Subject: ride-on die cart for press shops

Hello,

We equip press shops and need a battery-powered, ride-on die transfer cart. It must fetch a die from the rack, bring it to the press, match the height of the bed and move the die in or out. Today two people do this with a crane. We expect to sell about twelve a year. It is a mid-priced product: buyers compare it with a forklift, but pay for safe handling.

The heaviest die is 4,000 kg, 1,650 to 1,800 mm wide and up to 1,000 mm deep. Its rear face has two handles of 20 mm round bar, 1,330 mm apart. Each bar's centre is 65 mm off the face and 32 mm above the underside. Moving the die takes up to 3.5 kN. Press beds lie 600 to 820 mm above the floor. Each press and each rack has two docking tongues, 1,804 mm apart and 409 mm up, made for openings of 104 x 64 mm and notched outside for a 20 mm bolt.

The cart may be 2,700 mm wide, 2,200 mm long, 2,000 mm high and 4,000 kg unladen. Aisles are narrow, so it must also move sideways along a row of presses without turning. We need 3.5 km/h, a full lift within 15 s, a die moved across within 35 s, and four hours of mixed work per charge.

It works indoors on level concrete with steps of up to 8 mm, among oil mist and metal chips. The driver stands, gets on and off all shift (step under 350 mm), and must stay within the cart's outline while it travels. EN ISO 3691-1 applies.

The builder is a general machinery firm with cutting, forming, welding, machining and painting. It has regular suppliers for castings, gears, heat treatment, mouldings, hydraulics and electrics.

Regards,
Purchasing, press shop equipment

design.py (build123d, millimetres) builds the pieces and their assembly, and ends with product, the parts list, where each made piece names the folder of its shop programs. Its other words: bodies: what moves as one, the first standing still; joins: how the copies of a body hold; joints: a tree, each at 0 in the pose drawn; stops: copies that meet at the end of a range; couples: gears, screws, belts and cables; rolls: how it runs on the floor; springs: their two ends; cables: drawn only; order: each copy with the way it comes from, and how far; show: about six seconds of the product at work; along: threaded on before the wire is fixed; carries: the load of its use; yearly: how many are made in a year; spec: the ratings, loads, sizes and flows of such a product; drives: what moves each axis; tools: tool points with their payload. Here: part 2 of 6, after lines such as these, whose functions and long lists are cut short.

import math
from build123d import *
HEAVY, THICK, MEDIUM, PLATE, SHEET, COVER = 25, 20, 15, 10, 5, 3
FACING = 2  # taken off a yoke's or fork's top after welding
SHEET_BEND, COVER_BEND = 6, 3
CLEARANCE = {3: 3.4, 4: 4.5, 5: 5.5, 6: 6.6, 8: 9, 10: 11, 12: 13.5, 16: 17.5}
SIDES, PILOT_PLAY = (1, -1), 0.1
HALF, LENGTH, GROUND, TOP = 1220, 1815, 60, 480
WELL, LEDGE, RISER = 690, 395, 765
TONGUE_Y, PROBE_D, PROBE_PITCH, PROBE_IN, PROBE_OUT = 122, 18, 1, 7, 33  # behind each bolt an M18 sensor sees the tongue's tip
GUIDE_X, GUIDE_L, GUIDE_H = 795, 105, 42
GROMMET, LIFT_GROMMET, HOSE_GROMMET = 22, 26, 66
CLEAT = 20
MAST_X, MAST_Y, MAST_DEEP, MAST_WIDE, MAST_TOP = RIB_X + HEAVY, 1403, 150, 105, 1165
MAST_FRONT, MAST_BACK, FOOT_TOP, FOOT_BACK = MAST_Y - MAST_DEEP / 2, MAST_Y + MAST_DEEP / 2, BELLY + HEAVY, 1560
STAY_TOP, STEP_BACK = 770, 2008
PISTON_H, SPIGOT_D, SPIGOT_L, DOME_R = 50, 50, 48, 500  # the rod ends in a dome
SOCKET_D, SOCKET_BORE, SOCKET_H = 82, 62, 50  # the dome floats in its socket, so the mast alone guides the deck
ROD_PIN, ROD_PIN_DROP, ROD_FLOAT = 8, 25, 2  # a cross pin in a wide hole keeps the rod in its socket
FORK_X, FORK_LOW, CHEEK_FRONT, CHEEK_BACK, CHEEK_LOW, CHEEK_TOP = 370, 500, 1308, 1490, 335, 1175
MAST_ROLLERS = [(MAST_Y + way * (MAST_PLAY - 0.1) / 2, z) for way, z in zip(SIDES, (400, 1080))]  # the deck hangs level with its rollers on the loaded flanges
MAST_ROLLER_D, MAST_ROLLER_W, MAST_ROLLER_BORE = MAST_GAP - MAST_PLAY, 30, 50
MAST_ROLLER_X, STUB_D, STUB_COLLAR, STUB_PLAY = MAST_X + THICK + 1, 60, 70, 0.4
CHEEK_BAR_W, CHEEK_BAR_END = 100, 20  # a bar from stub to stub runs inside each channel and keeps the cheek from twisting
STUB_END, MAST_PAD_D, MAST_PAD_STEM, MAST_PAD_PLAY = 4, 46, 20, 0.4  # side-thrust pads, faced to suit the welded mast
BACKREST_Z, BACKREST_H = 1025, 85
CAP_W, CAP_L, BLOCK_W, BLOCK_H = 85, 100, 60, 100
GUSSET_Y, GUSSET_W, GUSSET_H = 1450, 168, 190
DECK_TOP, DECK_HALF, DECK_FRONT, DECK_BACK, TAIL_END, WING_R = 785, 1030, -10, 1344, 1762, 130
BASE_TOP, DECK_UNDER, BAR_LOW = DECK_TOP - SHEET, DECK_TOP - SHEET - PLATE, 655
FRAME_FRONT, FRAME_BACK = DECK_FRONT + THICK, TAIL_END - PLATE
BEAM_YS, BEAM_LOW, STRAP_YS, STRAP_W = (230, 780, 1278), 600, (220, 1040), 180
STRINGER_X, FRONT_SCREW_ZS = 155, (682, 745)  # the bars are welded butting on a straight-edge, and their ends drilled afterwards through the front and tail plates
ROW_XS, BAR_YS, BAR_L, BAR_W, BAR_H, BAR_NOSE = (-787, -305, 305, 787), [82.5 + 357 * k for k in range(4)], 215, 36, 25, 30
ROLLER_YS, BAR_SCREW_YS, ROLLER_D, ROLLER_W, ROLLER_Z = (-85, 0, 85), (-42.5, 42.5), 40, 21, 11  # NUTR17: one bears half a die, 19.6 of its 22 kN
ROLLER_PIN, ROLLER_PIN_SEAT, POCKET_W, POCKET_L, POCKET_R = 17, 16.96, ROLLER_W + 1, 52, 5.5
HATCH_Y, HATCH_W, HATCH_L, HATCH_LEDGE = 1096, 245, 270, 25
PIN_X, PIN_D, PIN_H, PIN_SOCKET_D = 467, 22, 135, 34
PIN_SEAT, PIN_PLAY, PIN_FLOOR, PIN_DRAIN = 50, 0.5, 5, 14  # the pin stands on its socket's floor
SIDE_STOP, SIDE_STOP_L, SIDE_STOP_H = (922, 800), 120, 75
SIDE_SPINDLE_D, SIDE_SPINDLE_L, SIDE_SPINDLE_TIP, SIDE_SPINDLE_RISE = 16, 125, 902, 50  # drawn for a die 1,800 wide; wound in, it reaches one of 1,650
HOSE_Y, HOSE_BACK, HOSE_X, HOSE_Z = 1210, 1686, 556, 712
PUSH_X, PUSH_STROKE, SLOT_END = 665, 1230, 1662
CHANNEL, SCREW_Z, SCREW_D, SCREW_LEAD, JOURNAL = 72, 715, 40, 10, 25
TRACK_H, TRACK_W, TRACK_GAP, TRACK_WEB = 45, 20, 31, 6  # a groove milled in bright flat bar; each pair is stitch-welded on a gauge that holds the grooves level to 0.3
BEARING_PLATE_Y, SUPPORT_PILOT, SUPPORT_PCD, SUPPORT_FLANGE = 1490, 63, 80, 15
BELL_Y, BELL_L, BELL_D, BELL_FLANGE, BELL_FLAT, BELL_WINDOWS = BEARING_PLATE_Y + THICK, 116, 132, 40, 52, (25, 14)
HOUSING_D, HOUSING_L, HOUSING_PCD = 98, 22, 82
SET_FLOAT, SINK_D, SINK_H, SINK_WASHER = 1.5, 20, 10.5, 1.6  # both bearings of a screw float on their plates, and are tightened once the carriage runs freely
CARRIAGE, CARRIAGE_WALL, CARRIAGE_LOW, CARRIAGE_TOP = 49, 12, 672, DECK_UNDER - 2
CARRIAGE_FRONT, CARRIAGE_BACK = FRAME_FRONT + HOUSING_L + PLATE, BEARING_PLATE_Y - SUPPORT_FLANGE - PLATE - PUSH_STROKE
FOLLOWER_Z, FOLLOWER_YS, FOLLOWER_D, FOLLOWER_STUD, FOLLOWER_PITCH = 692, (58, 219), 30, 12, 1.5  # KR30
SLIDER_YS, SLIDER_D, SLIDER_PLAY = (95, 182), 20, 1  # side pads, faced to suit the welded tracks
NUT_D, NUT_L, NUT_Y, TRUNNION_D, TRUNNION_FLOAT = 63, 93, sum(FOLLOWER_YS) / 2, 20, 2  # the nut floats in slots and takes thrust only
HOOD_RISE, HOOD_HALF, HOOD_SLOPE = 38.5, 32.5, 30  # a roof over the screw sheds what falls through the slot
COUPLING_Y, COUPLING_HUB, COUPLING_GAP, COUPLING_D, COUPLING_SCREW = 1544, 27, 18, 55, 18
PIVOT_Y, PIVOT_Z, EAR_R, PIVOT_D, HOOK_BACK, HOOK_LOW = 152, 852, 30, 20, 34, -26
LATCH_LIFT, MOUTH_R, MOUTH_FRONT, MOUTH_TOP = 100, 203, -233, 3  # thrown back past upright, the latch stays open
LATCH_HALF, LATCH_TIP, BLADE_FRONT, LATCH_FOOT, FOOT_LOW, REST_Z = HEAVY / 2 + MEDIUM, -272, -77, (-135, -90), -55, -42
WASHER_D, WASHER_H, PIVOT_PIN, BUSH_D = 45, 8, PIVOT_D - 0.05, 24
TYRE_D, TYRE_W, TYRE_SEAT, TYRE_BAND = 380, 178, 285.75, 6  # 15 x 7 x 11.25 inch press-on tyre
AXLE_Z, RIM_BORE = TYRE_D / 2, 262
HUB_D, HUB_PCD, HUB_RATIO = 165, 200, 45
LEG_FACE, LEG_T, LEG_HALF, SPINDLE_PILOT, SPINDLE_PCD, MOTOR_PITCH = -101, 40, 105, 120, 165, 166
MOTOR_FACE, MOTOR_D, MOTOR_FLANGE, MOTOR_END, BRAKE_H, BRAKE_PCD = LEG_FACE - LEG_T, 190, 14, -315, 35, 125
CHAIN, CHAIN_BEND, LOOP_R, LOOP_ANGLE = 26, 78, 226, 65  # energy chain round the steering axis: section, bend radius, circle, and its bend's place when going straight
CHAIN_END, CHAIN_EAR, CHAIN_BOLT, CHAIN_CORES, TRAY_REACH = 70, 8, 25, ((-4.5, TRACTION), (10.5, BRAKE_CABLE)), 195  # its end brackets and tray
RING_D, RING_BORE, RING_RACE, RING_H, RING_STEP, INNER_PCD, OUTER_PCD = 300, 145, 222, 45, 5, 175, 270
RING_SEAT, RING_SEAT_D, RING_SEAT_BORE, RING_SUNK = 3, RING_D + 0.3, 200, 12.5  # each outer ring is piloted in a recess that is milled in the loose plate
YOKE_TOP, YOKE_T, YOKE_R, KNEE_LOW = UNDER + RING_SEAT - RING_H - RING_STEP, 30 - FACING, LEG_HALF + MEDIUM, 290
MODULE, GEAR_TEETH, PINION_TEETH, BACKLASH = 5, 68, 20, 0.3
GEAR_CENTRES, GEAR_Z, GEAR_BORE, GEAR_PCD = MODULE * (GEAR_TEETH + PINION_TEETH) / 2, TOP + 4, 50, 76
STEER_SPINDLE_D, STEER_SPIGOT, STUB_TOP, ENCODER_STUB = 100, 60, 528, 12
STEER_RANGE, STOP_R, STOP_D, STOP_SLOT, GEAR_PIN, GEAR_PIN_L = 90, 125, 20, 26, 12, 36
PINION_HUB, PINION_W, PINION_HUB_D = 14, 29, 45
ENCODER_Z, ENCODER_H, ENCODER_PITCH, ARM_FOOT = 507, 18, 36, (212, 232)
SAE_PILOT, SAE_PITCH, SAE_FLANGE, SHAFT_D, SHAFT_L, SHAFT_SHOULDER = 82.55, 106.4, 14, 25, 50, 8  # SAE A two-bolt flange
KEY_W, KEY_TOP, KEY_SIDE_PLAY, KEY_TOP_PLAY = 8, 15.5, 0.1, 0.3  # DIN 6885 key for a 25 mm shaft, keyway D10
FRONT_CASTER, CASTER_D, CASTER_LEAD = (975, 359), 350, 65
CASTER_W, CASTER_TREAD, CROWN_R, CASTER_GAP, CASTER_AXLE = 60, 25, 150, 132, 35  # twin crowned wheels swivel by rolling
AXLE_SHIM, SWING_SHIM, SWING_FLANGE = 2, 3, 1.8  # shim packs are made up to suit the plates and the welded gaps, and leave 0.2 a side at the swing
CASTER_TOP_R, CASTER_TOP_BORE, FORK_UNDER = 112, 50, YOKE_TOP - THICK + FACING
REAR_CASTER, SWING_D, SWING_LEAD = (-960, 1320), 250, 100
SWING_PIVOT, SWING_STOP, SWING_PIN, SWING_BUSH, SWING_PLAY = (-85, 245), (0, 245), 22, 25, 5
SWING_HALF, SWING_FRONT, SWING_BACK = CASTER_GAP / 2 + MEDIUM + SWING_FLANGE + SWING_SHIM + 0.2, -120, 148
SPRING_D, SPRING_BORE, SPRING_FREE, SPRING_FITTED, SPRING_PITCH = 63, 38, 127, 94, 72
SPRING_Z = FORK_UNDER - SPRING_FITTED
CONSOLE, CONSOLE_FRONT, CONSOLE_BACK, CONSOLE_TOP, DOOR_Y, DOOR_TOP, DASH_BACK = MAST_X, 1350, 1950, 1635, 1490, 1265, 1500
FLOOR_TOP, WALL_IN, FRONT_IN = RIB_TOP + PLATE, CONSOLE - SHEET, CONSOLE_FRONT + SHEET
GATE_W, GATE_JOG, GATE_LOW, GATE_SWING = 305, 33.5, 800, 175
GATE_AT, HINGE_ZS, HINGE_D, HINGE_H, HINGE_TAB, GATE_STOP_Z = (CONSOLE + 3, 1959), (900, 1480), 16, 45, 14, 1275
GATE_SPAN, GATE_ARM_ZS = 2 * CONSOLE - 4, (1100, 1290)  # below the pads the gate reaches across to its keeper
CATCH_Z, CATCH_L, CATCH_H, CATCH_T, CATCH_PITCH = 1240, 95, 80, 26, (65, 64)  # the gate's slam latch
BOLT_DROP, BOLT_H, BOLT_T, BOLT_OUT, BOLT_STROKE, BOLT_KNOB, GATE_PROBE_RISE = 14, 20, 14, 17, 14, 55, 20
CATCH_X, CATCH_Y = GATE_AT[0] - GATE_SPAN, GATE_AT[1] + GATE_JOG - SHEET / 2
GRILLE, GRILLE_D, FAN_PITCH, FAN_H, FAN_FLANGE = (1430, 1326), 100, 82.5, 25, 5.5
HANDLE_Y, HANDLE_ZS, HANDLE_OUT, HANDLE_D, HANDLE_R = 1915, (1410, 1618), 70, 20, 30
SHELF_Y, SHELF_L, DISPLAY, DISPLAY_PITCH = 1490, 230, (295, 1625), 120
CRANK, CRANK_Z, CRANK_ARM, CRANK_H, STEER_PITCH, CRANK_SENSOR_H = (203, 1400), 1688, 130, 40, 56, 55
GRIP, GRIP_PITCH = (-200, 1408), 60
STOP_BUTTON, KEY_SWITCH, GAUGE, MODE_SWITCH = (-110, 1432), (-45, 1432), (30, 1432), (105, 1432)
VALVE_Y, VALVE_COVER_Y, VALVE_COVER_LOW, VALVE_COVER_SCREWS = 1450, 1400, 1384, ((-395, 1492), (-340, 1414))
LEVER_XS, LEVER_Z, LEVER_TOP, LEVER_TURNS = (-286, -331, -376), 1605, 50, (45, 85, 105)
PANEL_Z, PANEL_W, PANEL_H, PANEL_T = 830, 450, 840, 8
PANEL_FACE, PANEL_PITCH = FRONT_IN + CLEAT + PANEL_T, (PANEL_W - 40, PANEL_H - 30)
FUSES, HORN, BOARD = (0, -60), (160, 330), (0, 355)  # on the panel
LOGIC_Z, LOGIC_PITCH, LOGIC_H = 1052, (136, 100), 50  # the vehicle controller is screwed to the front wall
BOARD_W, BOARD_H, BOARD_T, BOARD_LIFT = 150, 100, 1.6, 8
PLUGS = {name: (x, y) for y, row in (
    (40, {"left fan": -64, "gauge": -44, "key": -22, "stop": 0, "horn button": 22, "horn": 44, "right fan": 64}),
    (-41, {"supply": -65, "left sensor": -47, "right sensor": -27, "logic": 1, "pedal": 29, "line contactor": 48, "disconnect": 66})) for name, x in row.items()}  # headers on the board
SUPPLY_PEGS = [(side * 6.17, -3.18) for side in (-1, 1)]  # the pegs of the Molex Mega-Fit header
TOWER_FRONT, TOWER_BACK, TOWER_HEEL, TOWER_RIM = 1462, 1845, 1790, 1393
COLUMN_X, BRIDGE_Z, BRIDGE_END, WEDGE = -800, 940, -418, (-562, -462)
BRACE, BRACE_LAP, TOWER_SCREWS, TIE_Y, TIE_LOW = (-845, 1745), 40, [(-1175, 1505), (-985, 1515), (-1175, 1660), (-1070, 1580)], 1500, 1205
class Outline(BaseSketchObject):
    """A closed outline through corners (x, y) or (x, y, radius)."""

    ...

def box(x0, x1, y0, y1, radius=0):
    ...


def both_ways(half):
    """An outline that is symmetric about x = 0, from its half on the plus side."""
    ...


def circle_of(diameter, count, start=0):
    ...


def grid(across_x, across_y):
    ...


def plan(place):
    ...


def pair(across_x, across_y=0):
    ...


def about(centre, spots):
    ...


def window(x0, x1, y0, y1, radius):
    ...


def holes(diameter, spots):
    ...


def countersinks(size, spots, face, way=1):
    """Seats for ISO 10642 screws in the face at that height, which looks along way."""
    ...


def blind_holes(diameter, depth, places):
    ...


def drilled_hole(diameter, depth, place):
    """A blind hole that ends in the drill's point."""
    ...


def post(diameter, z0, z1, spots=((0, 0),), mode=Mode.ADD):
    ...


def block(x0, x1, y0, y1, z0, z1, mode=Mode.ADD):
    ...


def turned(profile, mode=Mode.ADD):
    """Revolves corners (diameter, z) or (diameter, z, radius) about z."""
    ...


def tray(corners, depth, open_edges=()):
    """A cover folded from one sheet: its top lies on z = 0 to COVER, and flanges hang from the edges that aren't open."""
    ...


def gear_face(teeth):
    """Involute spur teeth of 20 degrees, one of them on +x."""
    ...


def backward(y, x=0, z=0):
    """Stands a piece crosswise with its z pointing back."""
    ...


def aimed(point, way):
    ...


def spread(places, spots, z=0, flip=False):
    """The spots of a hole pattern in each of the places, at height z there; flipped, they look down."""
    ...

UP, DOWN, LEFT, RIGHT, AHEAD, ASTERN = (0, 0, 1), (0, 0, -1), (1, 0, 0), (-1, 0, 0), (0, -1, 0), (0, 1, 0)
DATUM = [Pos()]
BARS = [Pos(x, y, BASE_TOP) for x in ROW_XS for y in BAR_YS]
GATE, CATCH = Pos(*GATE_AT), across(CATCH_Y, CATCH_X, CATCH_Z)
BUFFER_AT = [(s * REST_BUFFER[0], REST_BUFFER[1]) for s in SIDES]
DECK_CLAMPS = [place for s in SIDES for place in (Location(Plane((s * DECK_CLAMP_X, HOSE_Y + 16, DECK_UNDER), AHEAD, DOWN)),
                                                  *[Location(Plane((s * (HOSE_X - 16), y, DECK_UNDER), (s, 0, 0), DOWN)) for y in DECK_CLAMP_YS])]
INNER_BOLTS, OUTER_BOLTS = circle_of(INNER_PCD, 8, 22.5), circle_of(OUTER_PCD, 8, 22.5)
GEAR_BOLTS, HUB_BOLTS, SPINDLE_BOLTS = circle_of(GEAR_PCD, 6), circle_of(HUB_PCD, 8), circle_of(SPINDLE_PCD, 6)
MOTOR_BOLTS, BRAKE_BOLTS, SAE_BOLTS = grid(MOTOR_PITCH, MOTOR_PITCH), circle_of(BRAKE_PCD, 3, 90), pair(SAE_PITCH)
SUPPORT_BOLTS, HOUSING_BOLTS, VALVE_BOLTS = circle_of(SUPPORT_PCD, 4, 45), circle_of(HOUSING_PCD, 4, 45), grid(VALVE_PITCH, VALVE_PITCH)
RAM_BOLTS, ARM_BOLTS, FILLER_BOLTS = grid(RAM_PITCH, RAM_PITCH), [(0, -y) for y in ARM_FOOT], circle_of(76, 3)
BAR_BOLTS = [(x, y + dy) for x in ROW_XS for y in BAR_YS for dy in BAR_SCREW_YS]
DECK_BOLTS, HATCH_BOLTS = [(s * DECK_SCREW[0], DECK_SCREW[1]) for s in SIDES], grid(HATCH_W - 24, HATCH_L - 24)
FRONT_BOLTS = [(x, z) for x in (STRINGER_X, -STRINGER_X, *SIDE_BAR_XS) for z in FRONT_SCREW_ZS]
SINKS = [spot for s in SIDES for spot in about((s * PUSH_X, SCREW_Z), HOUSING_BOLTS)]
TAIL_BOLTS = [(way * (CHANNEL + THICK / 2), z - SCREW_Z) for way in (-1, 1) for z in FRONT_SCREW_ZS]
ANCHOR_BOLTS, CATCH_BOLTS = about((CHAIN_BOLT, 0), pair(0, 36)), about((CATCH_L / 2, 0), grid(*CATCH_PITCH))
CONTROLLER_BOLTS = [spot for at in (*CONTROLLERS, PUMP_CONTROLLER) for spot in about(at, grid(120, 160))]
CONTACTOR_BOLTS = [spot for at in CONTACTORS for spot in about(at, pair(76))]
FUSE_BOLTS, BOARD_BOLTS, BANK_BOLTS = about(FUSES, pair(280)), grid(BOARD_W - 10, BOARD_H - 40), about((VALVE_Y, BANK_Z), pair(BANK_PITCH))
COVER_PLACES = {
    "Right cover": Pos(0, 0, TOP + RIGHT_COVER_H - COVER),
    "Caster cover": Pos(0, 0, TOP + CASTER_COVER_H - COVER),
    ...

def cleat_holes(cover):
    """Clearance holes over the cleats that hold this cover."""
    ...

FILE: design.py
def make_grille():
    perforations = [(10 * i + 5 * (j % 2), 9 * j) for i in range(-5, 6) for j in range(-5, 6)]
    with BuildPart() as part:
        with BuildSketch():
            RectangleRounded(GRILLE_D + 14, GRILLE_D + 14, 6)
            holes(6, [p for p in perforations if math.hypot(*p) < GRILLE_D / 2 - 5])
            holes(4, grid(FAN_PITCH, FAN_PITCH))
        extrude(amount=SHEET)
    return part.part


def make_grab_handle():
    span = HANDLE_ZS[1] - HANDLE_ZS[0]
    with BuildPart() as part:
        with BuildLine(Plane.XZ):
            FilletPolyline((0, 0), (0, HANDLE_OUT), (span, HANDLE_OUT), (span, 0), radius=HANDLE_R)
        with BuildSketch():
            Circle(HANDLE_D / 2)
        sweep()
    return part.part


def make_display_shelf():
    reach, drop = 85, 75
    with BuildPart() as part:
        with BuildSketch(Plane.XZ):
            Outline([(0, -drop), (SHEET, -drop), (SHEET, 0, SHEET_BEND), (reach, 0), (reach, SHEET), (0, SHEET, SHEET_BEND + SHEET)])
        extrude(amount=-SHELF_L)
        post(CLEARANCE[6], 0, SHEET, about((DISPLAY[0] - CONSOLE, DISPLAY[1] - SHELF_Y), pair(0, DISPLAY_PITCH)), Mode.SUBTRACT)
    return part.part


def make_console_top():
    with BuildPart() as part:
        with BuildSketch():
            Outline(both_ways([(WALL_IN - 0.5, FRONT_IN + 0.5, SHEET_BEND), (WALL_IN - 0.5, DASH_BACK, 2)]))
            holes(22.5, [STOP_BUTTON, KEY_SWITCH, MODE_SWITCH])  # IEC 60947 panel holes
            holes(52.5, [GAUGE])
            holes(40, [CRANK])
            holes(CLEARANCE[8], about(CRANK, grid(STEER_PITCH, STEER_PITCH)))
            holes(58, [GRIP])
            holes(5, about(GRIP, grid(GRIP_PITCH, GRIP_PITCH)))
        extrude(amount=SHEET)
        cleat_holes("Console top")
    return part.part


def make_console_back():
    with BuildPart() as part:
        with BuildSketch():
            Outline(box(-WALL_IN, WALL_IN, DOOR_TOP + 2, CONSOLE_TOP - SHEET))
        extrude(amount=SHEET)
    return part.part


def make_console_door():  # it ends below the pads, and comes out past the open gate
    with BuildPart() as part:
        with BuildSketch():
            Outline(box(-WALL_IN + 1, WALL_IN - 1, FLOOR_TOP + 2, DOOR_TOP, 3))
            with Locations((0, 480), (0, 1128)), GridLocations(120, 18, 3, 6):
                SlotOverall(100, 8, mode=Mode.SUBTRACT)
        extrude(amount=COVER)
        cleat_holes("Console door")
    return part.part


def make_panel():
    with BuildPart() as part:
        with BuildSketch():
            RectangleRounded(PANEL_W, PANEL_H, 5)
            holes(6, [*CONTROLLER_BOLTS, *CONTACTOR_BOLTS, *FUSE_BOLTS, *about(HORN, [(0, -45)])])
            holes(4.2, about(BOARD, BOARD_BOLTS))
            holes(CLEARANCE[6], grid(*PANEL_PITCH))
            with Locations((0, LOGIC_Z - PANEL_Z)):
                RectangleRounded(LOGIC_PITCH[0] + 34, LOGIC_PITCH[1] + 34, 8, mode=Mode.SUBTRACT)
        extrude(amount=PANEL_T)
    return part.part


def make_panel_rail():
    with BuildPart() as part:
        with BuildSketch():
            Rectangle(CLEAT, CLEAT)
        extrude(amount=PANEL_W / 2, both=True)
        blind_holes(6, CLEAT, [aimed((CLEAT / 2, 0, s * PANEL_PITCH[0] / 2), LEFT) for s in SIDES])
    return part.part


def make_interlock_board():
    with BuildPart() as part:
        with BuildSketch():
            Rectangle(BOARD_W, BOARD_H)
            holes(3.2, BOARD_BOLTS)
            holes(3, about(PLUGS["supply"], SUPPLY_PEGS))
        extrude(amount=BOARD_T)
    return part.part


def make_hip_pad():
    with BuildPart() as part:
        with BuildSketch():
            RectangleRounded(260, 270, 25)
        extrude(amount=THICK)
    return part.part


def gate_line(side):
    """Corners of the gate's outer (1) or inner (-1) face in plan, from its hinge."""
    start, half = HINGE_TAB / math.sqrt(2), side * SHEET / 2
    return [(half / math.sqrt(2) - start, half / math.sqrt(2) + start), (half * math.tan(math.radians(22.5)) - GATE_JOG, GATE_JOG + half, SHEET_BEND + SHEET / 2 + half), (-GATE_SPAN, GATE_JOG + half)]


def make_gate():  # it keeps the rider inside the cart's outline
    low, high = GATE_ARM_ZS
    with BuildPart() as part:
        with BuildSketch(Plane.XY.offset(GATE_LOW)):
            Outline([*gate_line(1), *reversed(gate_line(-1))])
        extrude(amount=CONSOLE_TOP - GATE_LOW)
        with BuildSketch(Plane.XZ):
            Outline([(0, GATE_LOW), (0, CONSOLE_TOP), (-GATE_W, CONSOLE_TOP, 30), (-GATE_W, high, 30), (-GATE_SPAN, high, 8), (-GATE_SPAN, low, 8), (-GATE_W, low, 30), (-GATE_W, GATE_LOW, 30)])
        extrude(amount=-2 * GATE_JOG, mode=Mode.INTERSECT)
        blind_holes(CLEARANCE[6], SHEET, spread([GATE.inverse() * CATCH], CATCH_BOLTS))
    return part.part


def make_gate_keeper():
    middle, level = CATCH_Y - CATCH_T / 2, CATCH_Z - BOLT_DROP
    with BuildPart() as part:
        with BuildSketch():
            Outline(box(CONSOLE_BACK - 50, STEP_BACK, CATCH_Z - CATCH_H / 2 - 10, CATCH_Z + CATCH_H / 2 + 10, 8))
            window(middle - BOLT_T / 2 - 3, middle + BOLT_T / 2 + 0.5, level - BOLT_H / 2 - 4, level + BOLT_H / 2 + 4, 2)
            holes(PROBE_D, [(middle, CATCH_Z + GATE_PROBE_RISE)])
        extrude(amount=PLATE)
    return part.part


def make_gate_stop():
    wall, (root, corner, _) = WALL_IN - GATE_AT[0], gate_line(-1)
    with BuildPart() as part:
        with BuildSketch():
            Outline([(wall, -70, 3), (wall, -12), root, corner, (-110, corner[1]), (-110, corner[1] - 15, 5), (-40, 0, 30), (wall - 16, -70, 5)])
        extrude(amount=PLATE)
    return part.part


def make_valve_cover():
    with BuildPart() as part:
        tray([c[:2] for c in box(BRIDGE_END + 2, -CONSOLE, VALVE_COVER_LOW, CONSOLE_TOP)], 135, open_edges=(0, 1))
        cleat_holes("Valve cover")
        with BuildSketch(Plane.XZ.offset(-CONSOLE_TOP)):
            with Locations((LEVER_XS[1], VALVE_COVER_Y + COVER - VALVE_Y)):
                RectangleRounded(126, 54, 5)
        extrude(amount=COVER, mode=Mode.SUBTRACT)
        blind_holes(CLEARANCE[5], COVER, spread([COVER_PLACES["Valve cover"].inverse()], VALVE_COVER_SCREWS, CONSOLE_TOP))
    return part.part


def make_steering_crank():  # cut from plate, as a casting's pattern doesn't pay
    with BuildPart() as part:
        with BuildSketch():
            Outline([(-18, 0, 2), (22, 0, 2), (CRANK_ARM - 20, CRANK_H - 18, 30), (CRANK_ARM + 18, CRANK_H - 18, 6), (CRANK_ARM + 18, CRANK_H, 6), (-28, CRANK_H, 6)])
            Outline([(16, 7, 5), (CRANK_ARM - 10, CRANK_H - 7, 4), (16, CRANK_H - 7, 5)], mode=Mode.SUBTRACT)
            holes(4, [(0, 14)])
        extrude(amount=THICK)
        blind_holes(12, CRANK_H, [aimed((0, 0, THICK / 2), AHEAD)])
        blind_holes(8, 18, [aimed((CRANK_ARM, CRANK_H, THICK / 2), (0, 1, 0))])
    return part.part


# ---------------------------------------------------------------- battery tower

TOWER_IN_X, TOWER_IN_Y = -HALF + SHEET, TOWER_FRONT + SHEET


def make_tower_wrap():
    with BuildPart() as part:
        with BuildSketch(Plane.XY.offset(TOP)):
            Outline([(-HALF, TOWER_FRONT, SHEET_BEND + SHEET), (BRIDGE_END, TOWER_FRONT), (BRIDGE_END, TOWER_IN_Y), (TOWER_IN_X, TOWER_IN_Y, SHEET_BEND), (TOWER_IN_X, TOWER_BACK), (-HALF, TOWER_BACK)])
        extrude(amount=CONSOLE_TOP - TOP)
        with BuildSketch(Plane.XZ):
            Outline([(COLUMN_X, TOP), (BRIDGE_END, TOP), (BRIDGE_END, BRIDGE_Z), (COLUMN_X, BRIDGE_Z, 5)])
            Outline([(-HALF, TOWER_RIM), (WEDGE[0], TOWER_RIM, 5), (WEDGE[1], CONSOLE_TOP), (-HALF, CONSOLE_TOP)])
        extrude(amount=-TOWER_BACK, mode=Mode.SUBTRACT)
        with BuildSketch(Plane.YZ):
            Outline([(TOWER_HEEL, TOP), (TOWER_BACK, TOP), (TOWER_BACK, BRIDGE_Z)])
        extrude(amount=-HALF, mode=Mode.SUBTRACT)
    return part.part


def brace_line(inset):
    """Corners of the column's diagonal wall, that far in from the face that lies on the wrap."""
    slant = math.atan2(BRACE[1] - TOWER_IN_Y, BRACE[0] - TOWER_IN_X)
    return [(BRACE[0] + inset * math.tan(slant / 2), TOWER_IN_Y + inset), (TOWER_IN_X + inset, BRACE[1] + inset * math.tan(math.pi / 4 - slant / 2))]


def make_tower_foot():
    with BuildPart() as part:
        with BuildSketch():
            Outline([(TOWER_IN_X, TOWER_IN_Y, 8), *[(*corner, 8) for corner in brace_line(0)]])
            holes(CLEARANCE[16], TOWER_SCREWS)
        extrude(amount=THICK)
    return part.part


def make_column_wall():
    near, far = brace_line(0), brace_line(SHEET)
    with BuildPart() as part:
        with BuildSketch():
            Outline([(BRACE[0] + BRACE_LAP, TOWER_IN_Y), (BRACE[0] + BRACE_LAP, TOWER_IN_Y + SHEET), *[(*corner, SHEET_BEND) for corner in far], (TOWER_IN_X + SHEET, BRACE[1] + BRACE_LAP),
                     (TOWER_IN_X, BRACE[1] + BRACE_LAP), *[(*corner, SHEET_BEND + SHEET) for corner in reversed(near)]])
        extrude(amount=BRIDGE_Z - TOP)
    return part.part


def make_battery_tray():
    with BuildPart() as part:
        with BuildSketch():
            Outline([(TOWER_IN_X, TOWER_IN_Y, 8), (BRIDGE_END - SHEET, TOWER_IN_Y), (BRIDGE_END - SHEET, TOWER_BACK - SHEET), (TOWER_IN_X, TOWER_BACK - SHEET)])
            holes(40, TOWER_SCREWS)
        extrude(amount=PLATE)
    return part.part


def make_pocket_back():
    with BuildPart() as part:
        with BuildSketch():
            Outline(box(TOWER_IN_X, BRIDGE_END, BRIDGE_Z, TOWER_RIM))
        extrude(amount=SHEET)
    return part.part


def make_pocket_end():
    with BuildPart() as part:
        with BuildSketch():
            Outline([(TOWER_IN_Y, BRIDGE_Z), (TOWER_BACK - SHEET, BRIDGE_Z), (TOWER_BACK - SHEET, TOWER_RIM), (1720, TOWER_RIM, 10), (1640, CONSOLE_TOP, 10), (TOWER_IN_Y, CONSOLE_TOP)])
        extrude(amount=SHEET)
    return part.part


def make_battery_stop():
    with BuildPart() as part:
        with BuildSketch():
            Rectangle(600, 100)
        extrude(amount=HEAVY)
    return part.part


def make_tower_tie():
    with BuildPart() as part:
        with BuildSketch():
            Outline(box(BRIDGE_END, -CONSOLE - 1, TIE_LOW, VALVE_COVER_LOW - 2))
        extrude(amount=SHEET)
        cleat_holes("Tower tie")
    return part.part


# ---------------------------------------------------------------- drive module and caster

def make_yoke_top():
    with BuildPart() as part:
        with BuildSketch():
            Outline([(MOTOR_FACE, -LEG_HALF), (MOTOR_FACE + MEDIUM, -YOKE_R), (YOKE_R, -YOKE_R, YOKE_R), (YOKE_R, YOKE_R, YOKE_R), (MOTOR_FACE + MEDIUM, YOKE_R), (MOTOR_FACE, LEG_HALF)])
            holes(STEER_SPIGOT, [(0, 0)])
            holes(12, INNER_BOLTS)
        extrude(amount=YOKE_T)
    return part.part


def make_yoke_leg():
    with BuildPart() as part:
        with BuildSketch():
            Outline(both_ways([(LEG_HALF, -LEG_HALF, 22), (LEG_HALF, YOKE_TOP - YOKE_T - AXLE_Z)]))
            holes(SPINDLE_PILOT, [(0, 0)])
        extrude(amount=LEG_T)
        countersinks(12, SPINDLE_BOLTS, 0, -1)
        blind_holes(10, 28, spread(DATUM, MOTOR_BOLTS, 0, True))
    return part.part


def make_yoke_gusset():
    heel, top, clear = MOTOR_FACE + MEDIUM, YOKE_TOP - YOKE_T, 354
    with BuildPart() as part:
        with BuildSketch():
            Outline([(heel, KNEE_LOW), (LEG_FACE + 4, KNEE_LOW, 5), (LEG_FACE + 4, clear, 12), (-50, clear, 30), (0, top - 10), (0, top), (heel, top)])
        extrude(amount=MEDIUM)
    return part.part


def make_chain_tray():  # the energy chain's lower run lies on it, clear of the tyre
    rim = LOOP_R + CHAIN
    reach = lambda ahead: round(math.sqrt(rim ** 2 - ahead ** 2))
    middle = (LEG_HALF + TRAY_REACH) / 2
    with BuildPart() as part:
        with BuildSketch():
            Outline([(-LEG_FACE, LEG_HALF), (reach(LEG_HALF), LEG_HALF, 8), (reach(middle), middle, 100), (reach(TRAY_REACH), TRAY_REACH, 15), (-LEG_FACE, TRAY_REACH, 8)])
        extrude(amount=PLATE)
    return part.part


def make_steering_spindle():
    seat, pilot, top = GEAR_Z - YOKE_TOP, GEAR_Z - YOKE_TOP + THICK - 1, STUB_TOP - YOKE_TOP
    spigot, ring, bore = STEER_SPIGOT - PILOT_PLAY, RING_BORE - PILOT_PLAY, GEAR_BORE - 0.05
    with BuildPart() as part:
        turned([(0, -18), (STEER_SPIGOT - 2, -18), (spigot, -17), (spigot, 0), (ring, 0), (ring, 7), (ring - 2, 8), (STEER_SPINDLE_D, 8), (STEER_SPINDLE_D, seat),
                (bore, seat), (bore, pilot - 1), (bore - 2, pilot), (ENCODER_STUB, pilot), (ENCODER_STUB, top - 0.5), (ENCODER_STUB - 1, top), (0, top)])
        blind_holes(10, 20, spread(DATUM, GEAR_BOLTS, seat))
        drilled_hole(GEAR_PIN, GEAR_PIN_L - THICK + 2, Pos(0, GEAR_PCD / 2, seat))
        blind_holes(6, 13, [Pos(0, 0, top)])
    return part.part


def make_steering_stop():
    with BuildPart() as part:
        post(STOP_D, 0, 2 * THICK - RING_SEAT)
    return part.part


def make_steering_gear():  # the slot for the stop lies in the half that never meshes
    with BuildSketch() as slot:
        Circle(STOP_R + STOP_SLOT / 2)
        Circle(STOP_R - STOP_SLOT / 2, mode=Mode.SUBTRACT)
        window(-2 * STOP_R, 2 * STOP_R, STOP_D / 2, 2 * STOP_R, 0)
        fillet(slot.vertices().group_by(Axis.Y)[-1], 5)
    with BuildPart() as part:
        with BuildSketch():
            add(gear_face(GEAR_TEETH))
            holes(GEAR_BORE, [(0, 0)])
            holes(CLEARANCE[10], GEAR_BOLTS)
            holes(GEAR_PIN, [(0, GEAR_PCD / 2)])
            holes(55, circle_of(205, 8, 45)[:3])
            add(slot.sketch, mode=Mode.SUBTRACT)
        extrude(amount=THICK)
    return part.part


def keyway(length, width=KEY_W, top=KEY_TOP):
    """A hub's keyway for a key of that width and reach."""
    half = (width + KEY_SIDE_PLAY) / 2
    block(0, top + KEY_TOP_PLAY, -half, half, 0, length, Mode.SUBTRACT)


def make_steering_pinion():
    top = PINION_HUB + PINION_W
    with BuildPart() as part:
        with BuildSketch(Plane.XY.offset(PINION_HUB)):
            add(gear_face(PINION_TEETH))
        extrude(amount=PINION_W)
        post(PINION_HUB_D, 0, PINION_HUB)
        turned([(0, 0), (SHAFT_D + 1, 0), (SHAFT_D, 0.5), (SHAFT_D, top), (0, top)], Mode.SUBTRACT)
        keyway(top)
    return part.part


def make_end_washer():
    with BuildPart() as part:
        with BuildSketch():
            Circle(WASHER_D / 2)
        extrude(amount=WASHER_H)
        countersinks(8, [(0, 0)], WASHER_H)
    return part.part


def make_encoder_arm():
    rise, knee, outer = ENCODER_Z + ENCODER_H - TOP, -190, COVER_BEND + COVER
    with BuildPart() as part:
        with BuildSketch(Plane.YZ):
            Outline([(20, rise), (20, rise + COVER), (knee - COVER, rise + COVER, outer), (knee - COVER, COVER, COVER_BEND), (-ARM_FOOT[1] - 12, COVER), (-ARM_FOOT[1] - 12, 0), (knee, 0, outer), (knee, rise, COVER_BEND)])
        extrude(amount=26, both=True)
        post(16, rise, rise + COVER, mode=Mode.SUBTRACT)
        post(CLEARANCE[4], rise, rise + COVER, pair(ENCODER_PITCH), Mode.SUBTRACT)
        post(CLEARANCE[6], 0, COVER, ARM_BOLTS, Mode.SUBTRACT)
    return part.part


def make_rim_band():
    half, seat = TYRE_W / 2, TYRE_SEAT + 0.1  # the tyre's band is sold 0.3 under its nominal bore, which makes 0.4 of press; drawn at nominal
    with BuildPart() as part:
        turned([(RIM_BORE - 6, -half - 3), (seat + 6, -half - 3), (seat + 6, -half), (seat, -half), (seat, half - 3), (seat - 2, half),
                (RIM_BORE + 2, half), (RIM_BORE, half - 1), (RIM_BORE, 0), (RIM_BORE - 6, 0)])
    return part.part


def make_wheel_disc():
    with BuildPart() as part:
        with BuildSketch():
            Circle(RIM_BORE / 2 - 0.25)
            holes(HUB_D, [(0, 0)])
            holes(CLEARANCE[12], HUB_BOLTS)
        extrude(amount=THICK)
    return part.part


def fork_top(outline):
    """A caster's top plate, faced round a pilot for the inner ring."""
    with BuildSketch() as top:
        add(outline)
        holes(12, INNER_BOLTS)
    extrude(top.sketch, THICK - FACING)
    post(RING_BORE - PILOT_PLAY, 0, THICK)
    post(CASTER_TOP_BORE, 0, THICK, mode=Mode.SUBTRACT)


def make_caster_top():
    outline = Circle(CASTER_TOP_R)
    with BuildPart() as part:
        fork_top(outline)
    return part.part


def make_caster_leg():
    top = FORK_UNDER - CASTER_D / 2
    with BuildPart() as part:
        with BuildSketch():
            Outline([(-CASTER_LEAD - 65, top), (-75, -50, 50), (60, -50, 50), (60, 30, 60), (-CASTER_LEAD + 65, top)])
            holes(CASTER_AXLE + 0.3, [(0, 0)])
        extrude(amount=MEDIUM)
    return part.part


def headed_pin(d, head, length):
    shank = d - 0.05
    turned([(0, -8), (head - 2, -8), (head, -7), (head, 0), (shank, 0), (shank, length - 1), (shank - 2, length), (0, length)])
    blind_holes(8, 16, [Pos(0, 0, length)])


def make_caster_axle():
    with BuildPart() as part:
        headed_pin(CASTER_AXLE, 48, CASTER_GAP + 2 * MEDIUM - 1.5)
    return part.part

def make_swing_top():
    outline = Outline(box(-CASTER_TOP_R, CASTER_TOP_R, SWING_FRONT - 10, SWING_BACK + 4, 20))
    with BuildPart() as part:
        fork_top(outline)
    return part.part


def make_swing_leg():
    low = SWING_PIVOT[1] - 40
    with BuildPart() as part:
        with BuildSketch():
            Outline([(SWING_FRONT, FORK_UNDER), (SWING_FRONT, low, 35), (40, low, 35), (SWING_BACK - 8, FORK_UNDER - 35, 20), (SWING_BACK - 8, FORK_UNDER)])
            holes(SWING_PIN, [SWING_PIVOT, SWING_STOP])
        extrude(amount=MEDIUM)
    return part.part


def make_swing_arm():  # the second pin stops it both ways
    top, low = SPRING_Z - MEDIUM, SWING_D / 2 - 40
    with BuildPart() as part:
        with BuildSketch():
            Outline([(SWING_FRONT, top, 30), (SWING_FRONT, SWING_PIVOT[1] - 37, 30), (10, 190, 40), (SWING_LEAD - 30, low, 35), (SWING_BACK, low, 35), (SWING_BACK, top)])
            holes(SWING_BUSH, [SWING_PIVOT])
            holes(SWING_PIN + SWING_PLAY, about(SWING_STOP, [(0, -SWING_PLAY / 2)]))
            holes(CASTER_AXLE + 0.3, [(SWING_LEAD, SWING_D / 2)])
        extrude(amount=MEDIUM)
    return part.part


def make_swing_bridge():
    with BuildPart() as part:
        with BuildSketch():
            Rectangle(CASTER_GAP + 2 * MEDIUM, 2 * (SWING_BACK - SWING_LEAD))
        extrude(amount=MEDIUM)
    return part.part


def make_spring_seat():
    with BuildPart() as part:
        with BuildSketch():
            RectangleRounded(SPRING_PITCH + SPRING_D + 19, SPRING_D + 19, 20)
            holes(SPRING_D + 2, pair(SPRING_PITCH))
        extrude(amount=PLATE)
    return part.part


def make_swing_pin():
    with BuildPart() as part:
        headed_pin(SWING_PIN, 32, 2 * (SWING_HALF + MEDIUM) + SWING_SHIM - 0.2)
    return part.part


# ---------------------------------------------------------------- deck

def make_fork():
    toe = CHEEK_FRONT - 28
    with BuildPart() as part:
        with BuildSketch():
            Outline([(FRAME_FRONT, DECK_UNDER), (FRAME_FRONT, 630), (130, FORK_LOW, 60), (CHEEK_FRONT + 15, FORK_LOW, 70), (CHEEK_FRONT + 15, CHEEK_LOW, 40), (CHEEK_BACK, CHEEK_LOW, 40), (CHEEK_BACK, CHEEK_TOP),
                     (CHEEK_FRONT, CHEEK_TOP, 45), (CHEEK_FRONT, DECK_TOP + 2, 25), (toe, DECK_TOP + 2), (toe, DECK_UNDER)])
            holes(STUB_D, MAST_ROLLERS)
            holes(HOSE_GROMMET, [(HOSE_Y, HOSE_Z)])  # hose way
        extrude(amount=HEAVY)
    return part.part


def make_roller_stub():
    seat, rollers, shoulder, spigot = MAST_ROLLER_BORE + 0.02, 2 * MAST_ROLLER_W, FORK_X - MAST_ROLLER_X, STUB_D - STUB_PLAY
    with BuildPart() as part:
        turned([(0, STUB_END), (seat - 2, STUB_END), (seat, STUB_END + 2), (seat, rollers), (STUB_COLLAR, rollers), (STUB_COLLAR, shoulder), (spigot, shoulder), (spigot, shoulder + THICK - 1), (STUB_D - 2, shoulder + THICK), (0, shoulder + THICK)])
        blind_holes(MAST_PAD_STEM, 16, [aimed((0, 0, STUB_END), DOWN)])
    return part.part


def thrust_button(head, height, stem, length):
    """A bronze pad whose head stands that high below z = 0, on a stem that is set in retaining compound."""
    turned([(0, -height), (head, -height), (head, 0), (stem - 0.05, 0), (stem - 0.05, length - 0.5), (stem - 1.05, length), (0, length)])
    chamfer(faces().sort_by(Axis.Z)[0].edges(), 1)


def make_mast_pad():
    with BuildPart() as part:
        thrust_button(MAST_PAD_D, MAST_ROLLER_X + STUB_END - MAST_X - THICK - MAST_PAD_PLAY, MAST_PAD_STEM, 14)
    return part.part


def make_cross_beam():
    with BuildPart() as part:
        with BuildSketch():
            Outline(box(-FORK_X, FORK_X, BEAM_LOW, DECK_UNDER))
        extrude(amount=THICK)
    return part.part


def bar_end_holes(y, way):
    blind_holes(10, 20, [aimed((y, z, THICK / 2), (way, 0, 0)) for z in FRONT_SCREW_ZS])


def make_stringer():
    with BuildPart() as part:
        with BuildSketch():
            Outline(box(FRAME_FRONT, BEAM_YS[0] - THICK, BAR_LOW, DECK_UNDER))
        extrude(amount=THICK)
        bar_end_holes(FRAME_FRONT, -1)
    return part.part


def make_backrest():
    with BuildPart() as part:
        with BuildSketch():
            Outline(box(-FORK_X, FORK_X, BACKREST_Z, BACKREST_Z + BACKREST_H))
        extrude(amount=MEDIUM)
    return part.part


def make_cheek_cap():
    with BuildPart() as part:
        with BuildSketch():
            Outline([(-CAP_W / 2, -CAP_L / 2), (CAP_W / 2, -CAP_L / 2, 5), (CAP_W / 2, CAP_L / 2, 5), (-CAP_W / 2, CAP_L / 2)])
        extrude(amount=PLATE)
    return part.part


def make_cheek_block():
    with BuildPart() as part:
        with BuildSketch():
            Outline(box(FORK_X - BLOCK_W, FORK_X, BASE_TOP, BASE_TOP + BLOCK_H))
        extrude(amount=MEDIUM)
    return part.part


def make_cheek_bar():
    (_, low), (_, high) = MAST_ROLLERS
    with BuildPart() as part:
        with BuildSketch():
            Outline(box(MAST_Y - CHEEK_BAR_W / 2, MAST_Y + CHEEK_BAR_W / 2, low + CHEEK_BAR_END, high - CHEEK_BAR_END))
            holes(STUB_COLLAR + STUB_PLAY, MAST_ROLLERS)
        extrude(amount=HEAVY)
    return part.part


def make_cheek_doubler():
    with BuildPart() as part:
        with BuildSketch():
            Outline([(CHEEK_FRONT + 3, BASE_TOP), (CHEEK_BACK - 3, BASE_TOP), (CHEEK_BACK - 3, CHEEK_TOP - 3), (CHEEK_FRONT + 3, CHEEK_TOP - 3, 42)])
        extrude(amount=SHEET)
    return part.part


GUSSET_X = FORK_X + HEAVY + SHEET


def make_gusset():
    with BuildPart() as part:
        with BuildSketch():
            Outline([(GUSSET_X + 14, BASE_TOP), (GUSSET_X + GUSSET_W, BASE_TOP), (GUSSET_X + GUSSET_W, BASE_TOP + 15), (GUSSET_X + 15, BASE_TOP + GUSSET_H), (GUSSET_X, BASE_TOP + GUSSET_H), (GUSSET_X, BASE_TOP + 14)])
        extrude(amount=PLATE)
    return part.part


def deck_outline(cheek_x, gap):
    """The deck in plan: wings, tails, and the notches for mast, cheeks, rear cover and cap."""
    tail = lambda s: [(s * RISER, TAIL_END, 5), (s * (PUSH_X - CHANNEL - THICK), TAIL_END), (s * cheek_x, 1555), (s * cheek_x, CHEEK_FRONT - 28 - gap), (s * (FORK_X - 1), CHEEK_FRONT - 28 - gap),
                      (s * (FORK_X - 1), MAST_FRONT - 6), (s * (MAST_X - 8), MAST_FRONT - 6), (s * (MAST_X - 8), DECK_BACK - 1)]
    notch = [(-DECK_HALF, 735, 5), (-958, 710, 10), (-958, 610, 10), (-DECK_HALF, 580, 5)]
    Outline([(DECK_HALF, DECK_FRONT, WING_R), (DECK_HALF, 1010, 10), (RISER, 1325), *tail(1), *reversed(tail(-1)), (-RISER, 1322, 10), (-DECK_HALF, 1322, WING_R), *notch, (-DECK_HALF, DECK_FRONT, WING_R)])


def hatch_opening():
    with Locations((0, HATCH_Y)):
        RectangleRounded(HATCH_W + 3, HATCH_L + 3, 6, mode=Mode.SUBTRACT)


def make_deck_base():
    with BuildPart() as part:
        with BuildSketch():
            deck_outline(FORK_X + HEAVY, 0)
            for s in SIDES:
                Outline([(s * (PUSH_X - 20), DECK_FRONT), (s * (PUSH_X + 20), DECK_FRONT), (s * (PUSH_X + 20), BEARING_PLATE_Y - 5, 8), (s * (PUSH_X - 20), BEARING_PLATE_Y - 5, 8)], mode=Mode.SUBTRACT)
            window(-240, 240, BEAM_YS[0] + 30, BEAM_YS[1] - 50, 40)
            window(-240, 240, BEAM_YS[1] + 30, HATCH_Y - HATCH_L / 2 - 40, 40)
            hatch_opening()
            with Locations(*[about(plan(bar), [(0, y)])[0] for bar in BARS for y in ROLLER_YS]):  # chips fall through under each roller
                RectangleRounded(POCKET_W + 2, ROLLER_D, 3, mode=Mode.SUBTRACT)
            holes(8, BAR_BOLTS + DECK_BOLTS)
            holes(10, BUFFER_AT)
            holes(6, [plan(clamp) for clamp in DECK_CLAMPS])
        extrude(amount=PLATE)
    return part.part


def make_deck_plate():
    with BuildPart() as part:
        with BuildSketch():
            deck_outline(GUSSET_X + 1, 1)
            for s in SIDES:
                window(s * (PUSH_X - 12), s * (PUSH_X + 12), 68, SLOT_END, 4)
                window(s * GUSSET_X, s * (GUSSET_X + GUSSET_W + 4), GUSSET_Y - PLATE - 4, GUSSET_Y + 4, 0)
                window(s * (FORK_X - BLOCK_W - 4), s * FORK_X, CHEEK_FRONT - 4, MAST_FRONT, 0)
                window(s * (SIDE_STOP[0] - 5), s * (SIDE_STOP[0] + HEAVY + 5), SIDE_STOP[1] - SIDE_STOP_L / 2 - 5, SIDE_STOP[1] + SIDE_STOP_L / 2 + 5, 0)
            with Locations(*[plan(bar) for bar in BARS]):
                Rectangle(BAR_W + 1, BAR_L + 1, mode=Mode.SUBTRACT)
            hatch_opening()
            holes(CLEARANCE[8], DECK_BOLTS)
            holes(30, BUFFER_AT)
        extrude(amount=SHEET)
    return part.part


def make_hatch():
    with BuildPart() as part:
        with BuildSketch():
            RectangleRounded(HATCH_W, HATCH_L, 5)
            holes(CLEARANCE[5], HATCH_BOLTS)
            holes(50, [(0, 0)])
        extrude(amount=COVER)
    return part.part


def make_hatch_ledge():  # the hatch lies sunk on it
    with BuildPart() as part:
        with BuildSketch():
            RectangleRounded(HATCH_W + HATCH_LEDGE, HATCH_L + HATCH_LEDGE, 10)
            RectangleRounded(HATCH_W - 2 * HATCH_LEDGE, HATCH_L - 2 * HATCH_LEDGE, 15, mode=Mode.SUBTRACT)
            holes(5, HATCH_BOLTS)
        extrude(amount=PLATE)
    return part.part


def side_bar(hose_way):
    with BuildSketch() as side:
        Outline(box(FRAME_FRONT, FRAME_BACK, BAR_LOW, DECK_UNDER))
        if hose_way:
            holes(HOSE_GROMMET, [(HOSE_BACK, HOSE_Z)])
    extrude(side.sketch, THICK)
    bar_end_holes(FRAME_FRONT, -1)
    bar_end_holes(FRAME_BACK, 1)


def make_inner_side_bar():
    with BuildPart() as part:
        side_bar(True)
    return part.part


def make_outer_side_bar():
    with BuildPart() as part:
        side_bar(False)
    return part.part


def make_track():
    with BuildPart() as part:
        with BuildSketch():
            Outline(both_ways([(TRACK_H / 2, 0), (TRACK_H / 2, TRACK_W), (TRACK_GAP / 2, TRACK_W), (TRACK_GAP / 2, TRACK_WEB)]))
        extrude(amount=(BEARING_PLATE_Y - FRAME_FRONT) / 2, both=True)
    return part.part


def make_under_strap():
    with BuildPart() as part:
        with BuildSketch():
            Rectangle(PUSH_X + CHANNEL + THICK - FORK_X - HEAVY, STRAP_W)
        extrude(amount=MEDIUM)
    return part.part


def make_outrigger():
    with BuildPart() as part:
        with BuildSketch():
            Outline(box(FORK_X + HEAVY, PUSH_X - CHANNEL - THICK, BAR_LOW, DECK_UNDER))
        extrude(amount=THICK)
    return part.part


def make_bearing_plate():
    with BuildPart() as part:
        with BuildSketch():
            Outline(box(-CHANNEL, CHANNEL, BAR_LOW - SCREW_Z, DECK_UNDER - SCREW_Z))
            holes(SUPPORT_PILOT + 2 * SET_FLOAT, [(0, 0)])
            for angle in (45, 135):
                SlotCenterToCenter(SUPPORT_PCD, CLEARANCE[8] + 2 * SET_FLOAT, angle, mode=Mode.SUBTRACT)
        extrude(amount=THICK)
    return part.part


def make_bell_housing():  # both bores are cut in one chucking, so bearing and motor stand in line; key and set screws go in through its windows
    neck, floor = BELL_L - BELL_FLANGE, BELL_L - SHAFT_SHOULDER
    window_zs = [COUPLING_Y - BELL_Y + z for z in (COUPLING_SCREW, 2 * COUPLING_HUB + COUPLING_GAP - COUPLING_SCREW)]
    with BuildPart() as part:
        turned([(SUPPORT_PILOT, 0), (HOUSING_D, 0), (HOUSING_D, neck), (BELL_D, neck), (BELL_D, BELL_L), (SAE_PILOT + 1, BELL_L), (SAE_PILOT, BELL_L - 0.5), (SAE_PILOT, floor), (SUPPORT_PILOT, floor)])
        block(-BELL_D / 2, BELL_D / 2, BELL_FLAT, BELL_D / 2, neck, BELL_L, Mode.SUBTRACT)
        blind_holes(8, 20, spread(DATUM, SUPPORT_BOLTS, 0, True))
        blind_holes(12, 24, spread(DATUM, SAE_BOLTS, BELL_L))
        for d, z in zip(BELL_WINDOWS, window_zs):
            blind_holes(d, BELL_D / 2, [aimed((0, -BELL_D / 2, z), AHEAD)])
    return part.part


def make_tail_plate():
    with BuildPart() as part:
        with BuildSketch():
            Outline(box(-CHANNEL - THICK, CHANNEL + THICK, BAR_LOW - SCREW_Z, DECK_UNDER - SCREW_Z - 1, 2))
            holes(CLEARANCE[10], TAIL_BOLTS)
            holes(SAE_PILOT + 4, [(0, 0)])  # room for the motor's end
        extrude(amount=PLATE)
    return part.part


def make_front_plate():
    side, ear = PUSH_X + CHANNEL + THICK + 4, ROW_XS[-1] + BAR_W / 2 + 10
    with BuildPart() as part:
        with BuildSketch():
            Outline(both_ways([(535, 612), (595, BAR_LOW - 3), (side, BAR_LOW - 3), (side, DECK_UNDER - 55), (GUIDE_X - 4, DECK_UNDER - 15), (ear, DECK_UNDER - 15), (ear, DECK_UNDER)]))  # its ears carry the outer entry rollers
            with Locations(*[(x, DECK_UNDER) for x in ROW_XS]):
                Rectangle(POCKET_W + 2, 6, mode=Mode.SUBTRACT)
        extrude(amount=THICK)
        countersinks(10, FRONT_BOLTS, THICK)
        with Locations(*[(x, z, THICK) for x, z in SINKS]):
            CounterBoreHole(4 + SET_FLOAT, SINK_D / 2, SINK_H)
    return part.part


def make_pin_socket():
    bore, low = PIN_D + PIN_PLAY, -PIN_SEAT - PIN_FLOOR
    with BuildPart() as part:
        turned([(PIN_DRAIN, low), (PIN_SOCKET_D, low), (PIN_SOCKET_D, 0), (bore + 2, 0), (bore, -1), (bore, -PIN_SEAT), (PIN_DRAIN, -PIN_SEAT)])
    return part.part


def make_retaining_pin():  # tempered to 40 HRC and without a step: a pusher's 7.5 kN gives 300 MPa at the socket's mouth, under a third of its yield
    with BuildPart() as part:
        turned([(0, -PIN_SEAT), (PIN_D - 3, -PIN_SEAT), (PIN_D, 1.5 - PIN_SEAT), (PIN_D, PIN_H - 2), (PIN_D - 4, PIN_H), (0, PIN_H)])
    return part.part


def make_side_stop():  # tapped for the spindle that keeps the die from sliding sideways
    half = SIDE_STOP_L / 2
    with BuildPart() as part:
        with BuildSketch():
            Outline([(-half, 0), (half, 0), (half, SIDE_STOP_H, 15), (-half, SIDE_STOP_H, 15)])
            holes(SIDE_SPINDLE_D, [(0, SIDE_SPINDLE_RISE)])
        extrude(amount=HEAVY)
    return part.part


def make_rod_socket():
    with BuildPart() as part:
        with BuildSketch():
            Circle(SOCKET_D / 2)
            holes(SOCKET_BORE, [(0, 0)])
        extrude(amount=SOCKET_H)
        blind_holes(ROD_PIN, SOCKET_D, [backward(SOCKET_D / 2, 0, SOCKET_H - ROD_PIN_DROP)])
    return part.part


def make_thrust_pad():  # greased
    with BuildPart() as part:
        post(SOCKET_BORE - 1, 0, PLATE)
    return part.part


def make_rod_ring():  # it centres the rod softly and keeps the grease in
    with BuildPart() as part:
        with BuildSketch():
            Circle(SOCKET_BORE / 2)
            holes(SPIGOT_D - 1, [(0, 0)])
        extrude(amount=PLATE)
    return part.part


POCKETS = [(y - POCKET_L / 2 - 10 * (y < 0), y + POCKET_L / 2 + 10 * (y > 0)) for y in ROLLER_YS]  # the outer two run out at the bar's ends


def make_roller_bar():  # the end rollers stand proud of its sloped noses
    nose = BAR_H * math.tan(math.radians(BAR_NOSE))
    with BuildPart() as part:
        with BuildSketch(Plane.YZ):
            Outline([(-BAR_L / 2, 0), (BAR_L / 2, 0), (BAR_L / 2 - nose, BAR_H), (nose - BAR_L / 2, BAR_H)])
        extrude(amount=BAR_W / 2, both=True)
        with BuildSketch():
            for y0, y1 in POCKETS:
                Outline(box(-POCKET_W / 2, POCKET_W / 2, y0, y1, POCKET_R))
        extrude(amount=BAR_H, mode=Mode.SUBTRACT)
        countersinks(8, [(0, y) for y in BAR_SCREW_YS], BAR_H)
        blind_holes(ROLLER_PIN_SEAT, BAR_W, [aimed((BAR_W / 2, y, ROLLER_Z), LEFT) for y in ROLLER_YS])
    return part.part


def make_roller_pin():
    half = BAR_W / 2 - 0.25
    with BuildPart() as part:
        turned([(0, -half), (ROLLER_PIN, -half), (ROLLER_PIN, half - 1), (ROLLER_PIN - 1, half), (0, half)])
    return part.part


# ---------------------------------------------------------------- pusher and latch

def make_carriage_side():
    slot = TRUNNION_D + 0.3
    with BuildPart() as part:
        with BuildSketch():
            Outline(box(CARRIAGE_FRONT, CARRIAGE_BACK, CARRIAGE_LOW, CARRIAGE_TOP - PLATE))
            Outline([(NUT_Y - slot / 2, CARRIAGE_LOW), (NUT_Y + slot / 2, CARRIAGE_LOW), *[(NUT_Y + s * slot / 2, SCREW_Z + TRUNNION_FLOAT + slot / 2, slot / 2) for s in SIDES]], mode=Mode.SUBTRACT)
            holes(FOLLOWER_STUD, [(y, FOLLOWER_Z) for y in FOLLOWER_YS + SLIDER_YS])
        extrude(amount=CARRIAGE_WALL)
    return part.part


def make_carriage_top():
    with BuildPart() as part:
        with BuildSketch():
            Outline(box(-CARRIAGE, CARRIAGE, CARRIAGE_FRONT, CARRIAGE_BACK))
        extrude(amount=PLATE)
    return part.part


def make_carriage_pad():
    with BuildPart() as part:
        thrust_button(SLIDER_D, CHANNEL - TRACK_WEB - CARRIAGE - SLIDER_PLAY, FOLLOWER_STUD, CARRIAGE_WALL - 1)
    return part.part


def hood_section(play=0):
    """The roof over the ball screw, about the screw's axis."""
    slope = math.radians(HOOD_SLOPE)
    eaves = lambda out: (HOOD_HALF + out * math.sin(slope) + play * math.cos(slope), HOOD_RISE - HOOD_HALF * math.tan(slope) + out * math.cos(slope) - play * math.sin(slope))
    face = lambda out: [eaves(out), (0, HOOD_RISE + out / math.cos(slope), COVER_BEND + out), (-eaves(out)[0], eaves(out)[1])]
    return [*face(COVER + play), *reversed(face(-play))]


def make_screw_hood():
    with BuildPart() as part:
        with BuildSketch():
            Outline(hood_section())
        extrude(amount=CARRIAGE_BACK - CARRIAGE_FRONT + PUSH_STROKE + 2 * PLATE - 1)
    return part.part


def make_pusher_blade():
    foot = CARRIAGE_TOP - PIVOT_Z
    with BuildPart() as part:
        with BuildSketch():
            Outline([(BLADE_FRONT, foot), (EAR_R, foot), (EAR_R, EAR_R, 5), (-EAR_R, EAR_R, EAR_R), (-EAR_R, HOOK_LOW - 2), (BLADE_FRONT, HOOK_LOW - 2, 5)])
            holes(BUSH_D, [(0, 0)])
        extrude(amount=THICK)
        blind_holes(8, 20, [aimed((BLADE_FRONT, REST_Z, THICK / 2), RIGHT)])
    return part.part


FOOT_CORNERS = [(LATCH_FOOT[0], HOOK_LOW), (LATCH_FOOT[0], FOOT_LOW, 4), (LATCH_FOOT[1], FOOT_LOW, 4)]


def make_latch_cheek():
    with BuildPart() as part:
        with BuildSketch():
            Outline([(EAR_R, -EAR_R, EAR_R), (EAR_R, EAR_R, EAR_R), (-195, EAR_R, 2), (-195, HOOK_LOW, 2), *FOOT_CORNERS, (LATCH_FOOT[1], -EAR_R)])
            holes(PIVOT_D, [(0, 0)])
        extrude(amount=MEDIUM)
    return part.part


def make_latch_hook():  # for a die handle of 20: the mouth's front wall is undercut, so a pull draws the hook down; its rear wall is an arc about the pivot, so it lifts off a push
    with BuildSketch() as mouth:
        Outline([(MOUTH_FRONT, HOOK_LOW), (MOUTH_FRONT - 3, MOUTH_TOP, 6), (10 - MOUTH_R, MOUTH_TOP), (10 - MOUTH_R, HOOK_LOW)])
        Circle(MOUTH_R, mode=Mode.SUBTRACT)
        fillet(mouth.vertices().group_by(Axis.Y)[-1].sort_by(Axis.X)[-1], 6)
    with BuildPart() as part:
        with BuildSketch():
            Outline([(-HOOK_BACK, HOOK_LOW), (-HOOK_BACK, EAR_R - 2), (LATCH_TIP, EAR_R - 2, 4), (LATCH_TIP, 5, 4), (-252, HOOK_LOW, 4), *FOOT_CORNERS, (LATCH_FOOT[1], HOOK_LOW)])
            add(mouth.sketch, mode=Mode.SUBTRACT)
        extrude(amount=HEAVY)
    return part.part


def make_latch_strap():
    with BuildPart() as part:
        with BuildSketch():
            RectangleRounded(2 * LATCH_HALF - 8, 36, 4)
        extrude(amount=PLATE)
    return part.part


def make_latch_pin():
    half = LATCH_HALF - 0.75
    with BuildPart() as part:
        turned([(0, -half), (PIVOT_PIN - 1.6, -half), (PIVOT_PIN, -half + 0.8), (PIVOT_PIN, half - 0.8), (PIVOT_PIN - 1.6, half), (0, half)])
        blind_holes(8, 16, [aimed((0, 0, s * half), (0, 0, s)) for s in SIDES])
    return part.part


def make_bearing_housing():  # for a 6205 bearing
    with BuildPart() as part:
        turned([(45, 0), (HOUSING_D, 0), (HOUSING_D, HOUSING_L), (53, HOUSING_L), (52, HOUSING_L - 0.5), (52, 4), (45, 4)])
        post(8, 0, HOUSING_L, HOUSING_BOLTS, Mode.SUBTRACT)
    return part.part


def make_end_buffer():  # its two slits hold the hood
    eaves = HOOD_RISE + 1 - SCREW_D / 2 * math.tan(math.radians(HOOD_SLOPE))
    with BuildPart() as part:
        with BuildSketch():
            Circle(HOUSING_D / 2)
            holes(SCREW_D + 6, [(0, 0)])
            Outline([(-SCREW_D / 2, 0), (SCREW_D / 2, 0), (SCREW_D / 2, eaves), (0, HOOD_RISE + 1), (-SCREW_D / 2, eaves)], mode=Mode.SUBTRACT)
            Outline(hood_section(0.1), mode=Mode.SUBTRACT)
        extrude(amount=PLATE)
    return part.part


# ---------------------------------------------------------------- standard parts

def hex_socket(across_flats, top, depth):
    with BuildSketch(Plane.XY.offset(top)) as socket:
        RegularPolygon(across_flats / 2, 6, major_radius=False)
    extrude(socket.sketch, -depth, mode=Mode.SUBTRACT)


def shank(d, length):
    tip = min(0.12 * d, 0.6)
    return [(0, -length), (d - 2 * tip, -length), (d, tip - length)]


def make_cap_screw(d, length):
    head, key = {3: (5.5, 2.5), 4: (7, 3), 5: (8.5, 4), 6: (10, 5), 8: (13, 6), 10: (16, 8), 12: (18, 10), 16: (24, 14)}[d]
    with BuildPart() as part:
        turned([*shank(d, length), (d, 0), (head, 0), (head, 0.9 * d), (head - 0.2 * d, d), (0, d)])
        hex_socket(key, d, 0.55 * d)
    return part.part


def make_button_screw(d, length):
    head, key = {4: (7.6, 2.5), 5: (9.5, 3), 6: (10.5, 4), 8: (14, 5)}[d]
    with BuildPart() as part:
        turned([*shank(d, length), (d, 0), (head, 0), (head, 0.08 * d), (0.9 * head, 0.22 * d), (1.25 * key, 0.55 * d), (0, 0.55 * d)])
        hex_socket(key, 0.55 * d, 0.33 * d)
    return part.part


def make_countersunk_screw(d, length):
    with BuildPart() as part:
        turned([*shank(d, length), (d, -0.62 * d), (2.24 * d, 0), (0, 0)])
        hex_socket({8: 5, 10: 6, 12: 8}[d], 0, 0.44 * d)
    return part.part
